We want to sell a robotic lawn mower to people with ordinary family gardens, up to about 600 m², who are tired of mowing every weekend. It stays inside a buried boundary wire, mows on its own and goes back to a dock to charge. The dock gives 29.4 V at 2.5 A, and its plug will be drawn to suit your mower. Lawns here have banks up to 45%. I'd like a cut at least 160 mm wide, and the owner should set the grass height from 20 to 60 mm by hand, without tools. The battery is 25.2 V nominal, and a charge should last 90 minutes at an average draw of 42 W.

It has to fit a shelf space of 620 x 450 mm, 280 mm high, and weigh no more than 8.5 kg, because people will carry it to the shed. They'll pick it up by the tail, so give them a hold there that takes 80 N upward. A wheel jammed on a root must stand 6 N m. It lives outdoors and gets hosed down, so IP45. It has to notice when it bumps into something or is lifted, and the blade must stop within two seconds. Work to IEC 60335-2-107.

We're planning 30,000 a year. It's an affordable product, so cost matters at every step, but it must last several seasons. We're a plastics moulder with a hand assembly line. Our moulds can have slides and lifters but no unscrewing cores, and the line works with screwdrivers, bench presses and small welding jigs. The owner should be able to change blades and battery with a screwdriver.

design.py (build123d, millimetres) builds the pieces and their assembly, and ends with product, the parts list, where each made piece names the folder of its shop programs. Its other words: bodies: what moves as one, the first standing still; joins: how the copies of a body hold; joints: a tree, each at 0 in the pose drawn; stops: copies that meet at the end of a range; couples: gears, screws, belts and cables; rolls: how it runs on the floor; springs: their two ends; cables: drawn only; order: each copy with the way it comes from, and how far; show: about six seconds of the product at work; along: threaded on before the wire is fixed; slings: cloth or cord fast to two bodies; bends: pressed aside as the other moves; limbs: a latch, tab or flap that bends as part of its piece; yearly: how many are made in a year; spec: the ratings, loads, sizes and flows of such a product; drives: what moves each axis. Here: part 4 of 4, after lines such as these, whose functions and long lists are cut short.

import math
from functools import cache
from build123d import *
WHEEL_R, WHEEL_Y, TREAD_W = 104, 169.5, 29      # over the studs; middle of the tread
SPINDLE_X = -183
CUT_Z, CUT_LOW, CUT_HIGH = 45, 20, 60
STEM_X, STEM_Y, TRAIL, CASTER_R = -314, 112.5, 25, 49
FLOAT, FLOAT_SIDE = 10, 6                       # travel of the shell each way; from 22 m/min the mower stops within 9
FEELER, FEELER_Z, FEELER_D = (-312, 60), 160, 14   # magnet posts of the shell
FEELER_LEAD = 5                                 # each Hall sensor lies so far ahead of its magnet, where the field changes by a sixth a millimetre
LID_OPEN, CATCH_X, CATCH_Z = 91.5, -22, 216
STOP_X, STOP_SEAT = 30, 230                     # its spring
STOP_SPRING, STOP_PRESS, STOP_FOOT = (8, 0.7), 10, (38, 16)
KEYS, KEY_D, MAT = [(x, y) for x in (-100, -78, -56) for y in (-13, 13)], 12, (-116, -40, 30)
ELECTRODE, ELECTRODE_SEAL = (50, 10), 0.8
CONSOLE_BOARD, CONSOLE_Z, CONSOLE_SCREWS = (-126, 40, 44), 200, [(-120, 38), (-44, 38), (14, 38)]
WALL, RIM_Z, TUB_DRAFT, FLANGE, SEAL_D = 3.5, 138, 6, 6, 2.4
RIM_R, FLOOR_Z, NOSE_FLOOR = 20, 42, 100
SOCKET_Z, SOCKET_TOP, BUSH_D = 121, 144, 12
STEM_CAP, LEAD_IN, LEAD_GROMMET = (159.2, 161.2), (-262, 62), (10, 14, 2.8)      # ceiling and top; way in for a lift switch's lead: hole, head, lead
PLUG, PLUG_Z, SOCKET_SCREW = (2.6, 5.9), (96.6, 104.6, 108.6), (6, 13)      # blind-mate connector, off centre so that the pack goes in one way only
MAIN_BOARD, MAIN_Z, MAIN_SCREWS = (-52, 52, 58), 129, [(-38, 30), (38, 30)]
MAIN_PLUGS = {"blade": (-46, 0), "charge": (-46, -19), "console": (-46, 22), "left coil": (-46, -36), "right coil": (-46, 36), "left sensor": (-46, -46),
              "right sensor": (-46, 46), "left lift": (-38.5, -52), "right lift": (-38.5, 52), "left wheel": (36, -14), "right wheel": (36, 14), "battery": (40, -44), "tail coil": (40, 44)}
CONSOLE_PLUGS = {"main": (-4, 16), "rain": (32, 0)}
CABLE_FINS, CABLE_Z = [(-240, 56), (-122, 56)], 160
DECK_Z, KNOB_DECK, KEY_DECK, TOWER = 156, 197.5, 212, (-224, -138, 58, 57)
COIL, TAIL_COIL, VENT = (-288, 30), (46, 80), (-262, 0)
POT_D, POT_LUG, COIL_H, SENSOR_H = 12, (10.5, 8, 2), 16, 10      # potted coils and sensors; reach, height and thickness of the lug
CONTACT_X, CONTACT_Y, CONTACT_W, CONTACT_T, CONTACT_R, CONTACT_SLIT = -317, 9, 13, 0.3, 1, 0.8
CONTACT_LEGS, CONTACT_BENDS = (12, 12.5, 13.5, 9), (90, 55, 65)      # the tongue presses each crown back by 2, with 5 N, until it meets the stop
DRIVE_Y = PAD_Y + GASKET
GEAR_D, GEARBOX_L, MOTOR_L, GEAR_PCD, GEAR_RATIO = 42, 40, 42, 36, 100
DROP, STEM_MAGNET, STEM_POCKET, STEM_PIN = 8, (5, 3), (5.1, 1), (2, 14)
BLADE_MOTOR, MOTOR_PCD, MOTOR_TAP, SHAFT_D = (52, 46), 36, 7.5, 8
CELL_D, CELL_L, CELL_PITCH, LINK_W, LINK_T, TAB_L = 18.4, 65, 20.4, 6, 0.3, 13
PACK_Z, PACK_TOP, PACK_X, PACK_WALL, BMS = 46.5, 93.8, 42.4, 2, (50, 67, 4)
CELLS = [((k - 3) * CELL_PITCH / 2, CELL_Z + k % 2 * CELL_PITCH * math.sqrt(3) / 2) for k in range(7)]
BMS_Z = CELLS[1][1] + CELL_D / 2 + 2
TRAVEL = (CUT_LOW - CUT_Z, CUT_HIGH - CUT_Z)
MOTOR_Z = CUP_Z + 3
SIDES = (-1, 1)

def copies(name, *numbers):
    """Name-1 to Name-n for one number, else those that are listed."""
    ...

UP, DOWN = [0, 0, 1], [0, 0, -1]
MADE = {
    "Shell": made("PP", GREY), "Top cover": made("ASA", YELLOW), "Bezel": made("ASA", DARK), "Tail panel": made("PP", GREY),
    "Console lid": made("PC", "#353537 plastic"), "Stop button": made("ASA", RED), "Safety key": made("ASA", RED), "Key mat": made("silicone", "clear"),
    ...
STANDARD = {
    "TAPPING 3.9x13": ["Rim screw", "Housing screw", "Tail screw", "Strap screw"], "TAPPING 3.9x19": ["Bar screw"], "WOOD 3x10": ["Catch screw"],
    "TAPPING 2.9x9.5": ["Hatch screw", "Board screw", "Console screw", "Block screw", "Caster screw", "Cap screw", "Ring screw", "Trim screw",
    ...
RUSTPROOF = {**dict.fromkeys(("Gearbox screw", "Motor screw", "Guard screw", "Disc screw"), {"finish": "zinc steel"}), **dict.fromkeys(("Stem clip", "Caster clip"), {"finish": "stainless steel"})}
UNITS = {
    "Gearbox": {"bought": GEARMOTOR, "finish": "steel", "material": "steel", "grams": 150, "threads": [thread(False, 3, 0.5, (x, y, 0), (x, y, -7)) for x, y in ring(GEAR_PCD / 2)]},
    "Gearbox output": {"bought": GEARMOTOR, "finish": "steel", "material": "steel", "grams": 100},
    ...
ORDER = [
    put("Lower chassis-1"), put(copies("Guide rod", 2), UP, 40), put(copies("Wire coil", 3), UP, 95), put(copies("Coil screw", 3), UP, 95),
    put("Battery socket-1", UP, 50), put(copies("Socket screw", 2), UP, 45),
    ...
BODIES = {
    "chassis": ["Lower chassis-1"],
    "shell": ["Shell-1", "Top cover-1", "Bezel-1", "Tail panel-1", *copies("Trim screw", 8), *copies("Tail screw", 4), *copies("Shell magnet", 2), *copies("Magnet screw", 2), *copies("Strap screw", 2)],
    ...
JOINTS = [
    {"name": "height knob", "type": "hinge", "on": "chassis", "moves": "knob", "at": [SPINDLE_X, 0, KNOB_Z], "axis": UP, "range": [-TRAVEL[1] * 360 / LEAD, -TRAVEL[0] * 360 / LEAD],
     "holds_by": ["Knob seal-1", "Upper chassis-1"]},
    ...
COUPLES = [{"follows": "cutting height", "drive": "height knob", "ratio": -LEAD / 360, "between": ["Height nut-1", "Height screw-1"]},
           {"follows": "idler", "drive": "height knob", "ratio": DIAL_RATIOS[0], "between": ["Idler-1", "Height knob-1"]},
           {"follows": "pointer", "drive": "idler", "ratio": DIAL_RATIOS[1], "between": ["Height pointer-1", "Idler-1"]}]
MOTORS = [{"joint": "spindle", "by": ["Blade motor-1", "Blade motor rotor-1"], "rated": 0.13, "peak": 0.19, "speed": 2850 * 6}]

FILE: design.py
JOINS = [
    *([f"Guide rod-{k}", "Lower chassis-1", "press"] for k in (1, 2)),
    *([f"Caster bush-{k}", "Lower chassis-1", "press"] for k in range(1, 5)), ["Breather-1", "Upper chassis-1", "snap"],
    *([f"Hinge pin-{k}", "Upper chassis-1", "press"] for k in (1, 2)), *([f"Shell post-{k}", seat, "snap"] for k in range(1, 5) for seat in ("Upper chassis-1", "Shell-1")),
    ["Hub pin-1", "Disc hub-1", "press"], ["Hub pin-1", "Blade motor rotor-1", "press"], ["Key magnet-1", "Safety key-1", "glue"],
    *([f"Lead grommet-{k}", "Upper chassis-1", "snap"] for k in (1, 2)), *([f"Cell pad-{k}", f"Pack half-{(k + 1) // 2}", "glue"] for k in range(1, 5)),
    ["Catch magnet-1", "Console lid-1", "glue"], *([f"Stop magnet-{k}", "Stop button-1", "glue"] for k in (1, 2)),
    *(["Contact seal-1", f"Charging contact-{k}", "overmould"] for k in (1, 2)), ["Contact seal-1", "Lower chassis-1", "press"],
    ["Top cover-1", "Shell-1", "snap"], ["Cup cap-1", "Height nut-1", "overmould"], ["Spindle seal-1", "Motor cup-1", "press"],
    *([f"Insert-{k}", "Blade disc-1", "press"] for k in range(1, 5)),      # knurled, and set in hot
    # the case is welded by ultrasound, and the nickelled strips are spot welded to the cells
    ["Pack half-1", "Pack half-2", "weld"], *([f"Cell link-{k}", f"Cell-{k + n}", "weld"] for k in range(1, 7) for n in (0, 1)),
    ["Cell tab-1", "Cell-1", "weld"], ["Cell tab-2", "Cell-7", "weld"], *([f"Pack pad-{k}", f"Pack half-{k}", "glue"] for k in (1, 2)),
]
STEM_STOPS = []
for k, (s, name) in enumerate(zip(SIDES, ("left", "right")), 1):
    pair = (2 * k - 1, 2 * k)
    BODIES |= {
        f"{name} wheel": [*(f"{n}-{k}" for n in ("Axle", "Gearbox output", "Circlip", "Wheel driver", "Drive wheel", "Tread", "Hubcap", "Wheel washer", "Wheel nut")), *copies("Axle bearing inner", *pair)],
        f"{name} rotor": [f"Wheel motor rotor-{k}"],
        f"{name} caster": [*(f"{n}-{k}" for n in ("Caster rod", "Thrust pin", "Stem washer", "Stem clip", "Stem magnet")), *copies("Caster clip", *pair), *copies("Caster bearing inner", *pair)],
        f"{name} caster wheel": [*(f"Caster {n}-{k}" for n in ("hub", "cap", "tyre")), *copies("Caster bearing outer", *pair), *copies("Caster screw", *range(3 * k - 2, 3 * k + 1))]}
    JOINTS += [
        {"name": f"{name} wheel", "type": "hinge", "on": "chassis", "moves": f"{name} wheel", "at": [0, s * DRIVE_Y, WHEEL_R], "axis": [0, -1, 0]},
        {"name": f"{name} rotor", "type": "hinge", "on": "chassis", "moves": f"{name} rotor", "at": [0, s * (DRIVE_Y - GEARBOX_L), WHEEL_R], "axis": [0, -1, 0]},
        {"name": f"{name} swivel", "type": "turn-slide", "on": "chassis", "moves": f"{name} caster", "at": [STEM_X, s * STEM_Y, SOCKET_Z], "axis": UP, "range": [-DROP, 0], "lifted": True},
        {"name": f"{name} caster wheel", "type": "hinge", "on": f"{name} caster", "moves": f"{name} caster wheel", "at": [STEM_X + TRAIL, s * STEM_Y, CASTER_R], "axis": [0, -1, 0]}]
    COUPLES.append({"follows": f"{name} rotor", "drive": f"{name} wheel", "ratio": GEAR_RATIO, "between": [f"Wheel motor rotor-{k}", f"Gearbox output-{k}"], "unit": True})
    STEM_STOPS += [{"joint": f"{name} swivel.slide", "at": at, "between": [f"{piece}-{k}", f"Caster bush-{n}"]} for at, piece, n in zip((0, -DROP), ("Stem washer", "Stem clip"), pair)]
    MOTORS.append({"joint": f"{name} wheel", "by": [f"Wheel motor-{k}", f"Wheel motor rotor-{k}"], "rated": 3, "peak": 6, "speed": 202})
    JOINS += [[f"Drive wheel-{k}", f"Wheel driver-{k}", "overmould"], [f"Tread-{k}", f"Drive wheel-{k}", "overmould"], [f"Hubcap-{k}", f"Drive wheel-{k}", "snap"], [f"Axle seal-{k}", f"Axle housing-{k}", "press"],
              [f"Caster tyre-{k}", f"Caster hub-{k}", "press"], [f"Circlip-{k}", f"Axle-{k}", "snap"], [f"Thrust pin-{k}", f"Caster rod-{k}", "press"], [f"Stem magnet-{k}", f"Caster rod-{k}", "glue"],
              *([f"Axle bearing outer-{n}", f"Axle housing-{k}", "press"] for n in pair), *([f"Axle bearing inner-{n}", f"Axle-{k}", "press"] for n in pair),
              *([f"Caster bearing outer-{n}", f"Caster hub-{k}", "press"] for n in pair)]


def cable(d, colour, *points):
    """A lead through these points: on the chassis, or on the body that a point names after its x, y and z."""
    ways = [(Vector(b[:3]) - Vector(a[:3])).normalized() for a, b in zip(points, points[1:])]
    ways = [(a + b).normalized() for a, b in zip(ways[:1] + ways, ways + ways[-1:])]
    return {"d": d, "finish": f"{colour} rubber", "through": [[(*p, "chassis")[3], [round(v, 2) for v in p[:3]], [round(v, 3) for v in way]] for p, way in zip(points, ways)]}


def into(plug, r, way=1, aside=0.0):
    """The bow of radius r with which a lead that runs along x comes down into its plug on the main board."""
    x, y = MAIN_PLUGS[plug]
    z = MAIN_Z + 9
    return [*((x - way * r * (1 - math.cos(a)), y + aside, z + 3 + r * math.sin(a)) for a in (math.pi / 2, math.pi / 4, 0)), (x, y + aside, z)]


# Rails: 25.2 V, 6.5 A from the pack through its protection module, its blind-mate plug, fuse F1 and the transistor Q1, which conducts only while the safety key
# closes the reed switch on the console board. 29.4 V, 2.5 A from the dock through the charging contacts, F2, a shunt and the transistor Q2, which the processor
# opens when the pack is full, under 0 C or over 45 C. From either, 5 V, 0.45 A by the step-down converter, for the motors' Hall sensors and the buzzer, and 3.3 V, 0.25 A
# by the regulator, for processor, sensors and console. Off the dock and without the key, nothing draws on the pack. The buzzer warns for 2 s before the blade starts.
# Wheel motors (crest limited to 1.9 A) and blade motor (3.25 A): an 8 A bridge DRV8316 each, which the processor commutates, by an eight-core cable with phases and Hall signals.
# Wire coils: two cores each, to the amplifier. Bump sensors: three cores each, to the processor's converter. Rain electrodes and lid switch: on the console board.
# Tilt sensor: an acceleration sensor on the main board. The processor turns the mower back at 10 degrees nose down, and stops all motors at a tilt of 30.
# Stop button: two Hall switches on the console board, by the console cable. Lift switches: three cores each. A lost magnet or a broken lead reads as pressed or lifted.
# Any press, or both casters dropped, clears two latches, which only the start key sets again. The processor brakes the blade in 0.4 s; after 0.7 s either latch
# by itself cuts the drive of all three motors and shorts them, whatever the processor does. Leads end in keyed JST plugs, in solder at cells and contacts, and in
# push-on sleeves at the electrodes, of which only the boards' sockets are drawn
MOTOR_BACK, CONSOLE_PLUG_Z = DRIVE_Y - GEARBOX_L - MOTOR_L, CONSOLE_Z - 7.3

CABLES = [
    *(cable(d, colour, (SOCKET_SCREW[0] + PLUG[0] + 2.5, y, 106.6), (16, y, 106.6), (26, y - 5, 107), (35, y - 13, 108), (50, 1.7 * y - 34, 114), (57, 1.7 * y - 43, 127), (57.5, 1.7 * y - 44, 140), *into("battery", 8.5, -1, 1.7 * y))
      for d, colour, y in ((2.2, "red", -2.3), (2.2, "black", 0), (1.4, "white", 2.3))),
    *(cable(2, colour, (s * 37.2, s * CELL_L / 2, 67.8), (s * 37.2, s * 26, 68), (s * 36, s * 17, 75), (s * 32.5, s * 11, 86.5), (s * 28, s * 10, BMS_Z + 2), (s * BMS[0] / 2, s * 10, BMS_Z + 2))
      for s, colour in ((-1, "black"), (1, "red"))),
    cable(4.5, "black", *((SPINDLE_X + x, 0, z, "carrier") for x, z in ((13, MOTOR_Z + BLADE_MOTOR[1]), (13, CABLE_Z - 15), (17.4, CABLE_Z - 4.4), (28, CABLE_Z), (40, CABLE_Z))),
          (-108, 0, 140), (-78, 0, 150), *into("blade", 15)),
    cable(2.4, "grey", (*TAIL_COIL, FLOOR_Z + WALL + COIL_H), (*TAIL_COIL, 71), (50, 70, 92), (56, 50, 114), (57.5, 44, 127), (57.5, 44, 140), *into("tail coil", 8.5, -1)),
    # the console cable lies in a loop, so that the upper chassis can be lifted off and unplugged
    cable(4, "grey", (*CONSOLE_PLUGS["main"], CONSOLE_PLUG_Z), (*CONSOLE_PLUGS["main"], 188), (-2, 11, 177), (4, -4, 172), (4, -26, 172), (-16, -40, 172), (-50, -42, 172),
          (-88, -36, 172), (-104, -10, 171), (-98, 14, 168), (-80, 22, 161), *into("console", 16)),
]
for k in range(6):      # balancing leads, from each link up between the cells
    s, middle, column = (1, -1)[k % 2], (CELLS[k][0] + CELLS[k + 1][0]) / 2, CELLS[k + k % 2][0]
    end = [(column, s * 8, BMS_Z)] if abs(column) < BMS[0] / 2 else [(column * 0.98, s * 7, 86), (column * 0.9, s * 6, BMS_Z + 2), (math.copysign(BMS[0] / 2, column), s * 6, BMS_Z + 2)]
    CABLES.append(cable(0.8, "white", (middle, s * CELL_L / 2, 67.2), (middle, s * 20, 67.2), (column * 0.8 + middle * 0.2, s * 12, 70), (column, s * 8, 76), *end))
for s, name in zip(SIDES, ("left", "right")):
    y, (u, v) = MAIN_PLUGS[f"{name} wheel"][1], CONSOLE_PLUGS["rain"]
    CABLES += [
        cable(4, "black", (10, s * MOTOR_BACK, 114), (10, s * 29, 114), (14.4, s * 18.4, 114), (25, y, 114), (47, y, 114), (57, y, 118), (61, y, 128), (61, y, 141), (57.3, y, 149.8), *into(f"{name} wheel", 12.5, -1)),
        cable(2.4, "grey", (COIL[0], s * COIL[1], NOSE_FLOOR + WALL + COIL_H), (COIL[0], s * COIL[1], 121.5), (-284, s * 32, 127.5), (-274, s * 42, 129), (-245, s * 61, 128), (-183, s * 63, 128), (-115, s * 61, 128), (-85, s * 42, 144), *into(f"{name} coil", 9)),
        cable(LEAD_GROMMET[2], "grey", (STEM_X, s * STEM_Y, STEM_CAP[1] + SENSOR_H), (STEM_X, s * STEM_Y, 172), (-313, s * 110, 178), (-310, s * 103.5, 180.5), (-301, s * 84, 178), (-286, s * 69, 174), (-271, s * 63.5, 171.5),
              (-264.5, s * 62.4, 168), *((LEAD_IN[0], s * LEAD_IN[1], z) for z in (161.5, 147.5)), (-259.5, s * 62.4, 141), (-252, s * 63, 138), (-183, s * 66, 138), (-115, s * 64, 138), (-85, s * 57, 149), *into(f"{name} lift", 12)),
        cable(2.8, "grey", *((FEELER[0] - FEELER_LEAD, s * FEELER[1], z) for z in (DECK_Z - WALL - SENSOR_H, 141.5)), (-314, s * 60, 135.5), (-306, s * 60.5, 133), (-245, s * 64, 133), (-183, s * 66, 133), (-115, s * 64, 133), (-85, s * 50, 145), *into(f"{name} sensor", 9)),
        cable(2, ("black", "red")[s > 0], (CONTACT_X, s * CONTACT_Y, NOSE_FLOOR + CONTACT_LEGS[0] + CONTACT_R), (CONTACT_X, s * CONTACT_Y, 116), (-314, s * 7, 122), (-304, s * 3, 124), (-272, s * 1.3 - 6, 123),
              (-254, s * 1.3 - 50, 122), (-240, s * 1.3 - 68, 122), (-183, s * 1.3 - 72, 122), (-115, s * 1.3 - 68, 122), (-88, s * 1.3 - 30, 135), *into("charge", 8, 1, s * 1.25)),
        cable(1.4, "white", (ELECTRODE[0], s * ELECTRODE[1], KEY_DECK + ELECTRODE_SEAL - 13), (ELECTRODE[0], s * ELECTRODE[1], 191), (47.5, s * 8.5, 184), (41, s * 5, 181), (u + 2.5, v + s * 2, 183.5), (u, v + s, 189), (u, v + s, CONSOLE_PLUG_Z))]

product = {
    "name": "Robotic lawn mower",
    "yearly": 30000,
    "pieces": {**{name: {"folder": name.lower().replace(" ", "_"), **piece} for name, piece in MADE.items()},
               **{name: {"bought": size, **RUSTPROOF.get(name, {})} for size, names in STANDARD.items() for name in names}, **UNITS},
    "bodies": BODIES,
    "joins": JOINS,
    "joints": JOINTS,
    "couples": COUPLES,
    "drives": MOTORS,
    "stops": [{"joint": "cutting height", "at": TRAVEL[0], "between": ["Motor cup-1", "Lower chassis-1"]},
              {"joint": "cutting height", "at": TRAVEL[1], "between": ["Motor cup-1", "Upper chassis-1"]},
              *({"joint": "shell float", "at": s * FLOAT, "between": ["Shell-1", "Upper chassis-1"]} for s in SIDES),
              *({"joint": "lid", "at": at, "between": ["Console lid-1", "Upper chassis-1"]} for at in (0, LID_OPEN)),
              *({"joint": "stop", "at": at, "between": ["Stop button-1", "Upper chassis-1"]} for at in (0, STOP_PRESS)),
              {"joint": "safety key", "at": 0, "between": ["Safety key-1", "Upper chassis-1"]}, *STEM_STOPS],
    "springs": [{"copy": "Stop spring-1", "from": ["chassis", [STOP_X, 0, KEY_DECK]], "to": ["stop button", [STOP_X, 0, STOP_SEAT]]}],
    "limbs": [{"name": f"key {k}", "of": "Key mat-1", "box": [[x - 8, y - 8, CONSOLE_Z + 4], [x + 8, y + 8, KEY_DECK + 4]], "at": [x - 8, y, KEY_DECK - WALL], "axis": [0, 1, 0], "range": [0, 4]}
              for k, (x, y) in enumerate(KEYS, 1)],
    # a moulded bellows and two slack straps, each clamped to both
    "slings": [["Bellows-1", "chassis", "carrier"], *([f"Shell strap-{k}", "chassis", "shell"] for k in (1, 2))],
    "bends": [[f"Shell post-{k}", "Shell-1"] for k in range(1, 5)],
    "rolls": {"along": [-1, 0, 0], "wheels": [["left wheel", "Tread-1"], ["right wheel", "Tread-2"], ["left caster wheel", "Caster tyre-1"], ["right caster wheel", "Caster tyre-2"]]},
    "cables": CABLES,
    "order": ORDER,
    "show": [{"move": {"lid": LID_OPEN}, "seconds": 0.8}, {"move": {"height knob": 1350}, "seconds": 1.2}, {"move": {"key 1": 4}, "seconds": 0.2}, {"move": {"lid": 0, "key 1": 0}, "seconds": 0.7},
             {"move": {"roll": 500, "spindle": 2880}, "seconds": 2.5, "steady": True}, {"move": {"shell float": FLOAT}, "seconds": 0.3},
             {"move": {"roll": 300, "shell float": 0, "left swivel.turn": 180, "right swivel.turn": 180, "spindle": 4320}, "seconds": 1.3}, {"move": {"stop": STOP_PRESS}, "seconds": 0.3}],
    "spec": {"size": [545, 405, 245], "grams": 7700, "volts": 25.2, "watts": 42, "ip": 45, "run_hours": 1.5,
             "work": [{"drive": "height knob", "by": "finger", "out": "cutting height", "travel": CUT_HIGH - CUT_LOW, "newtons": 8}],
             "loads": [{"joint": "left wheel", "newton_metres": 6}, {"on": "Rear bar-1", "newtons": 80, "way": UP}]},
}
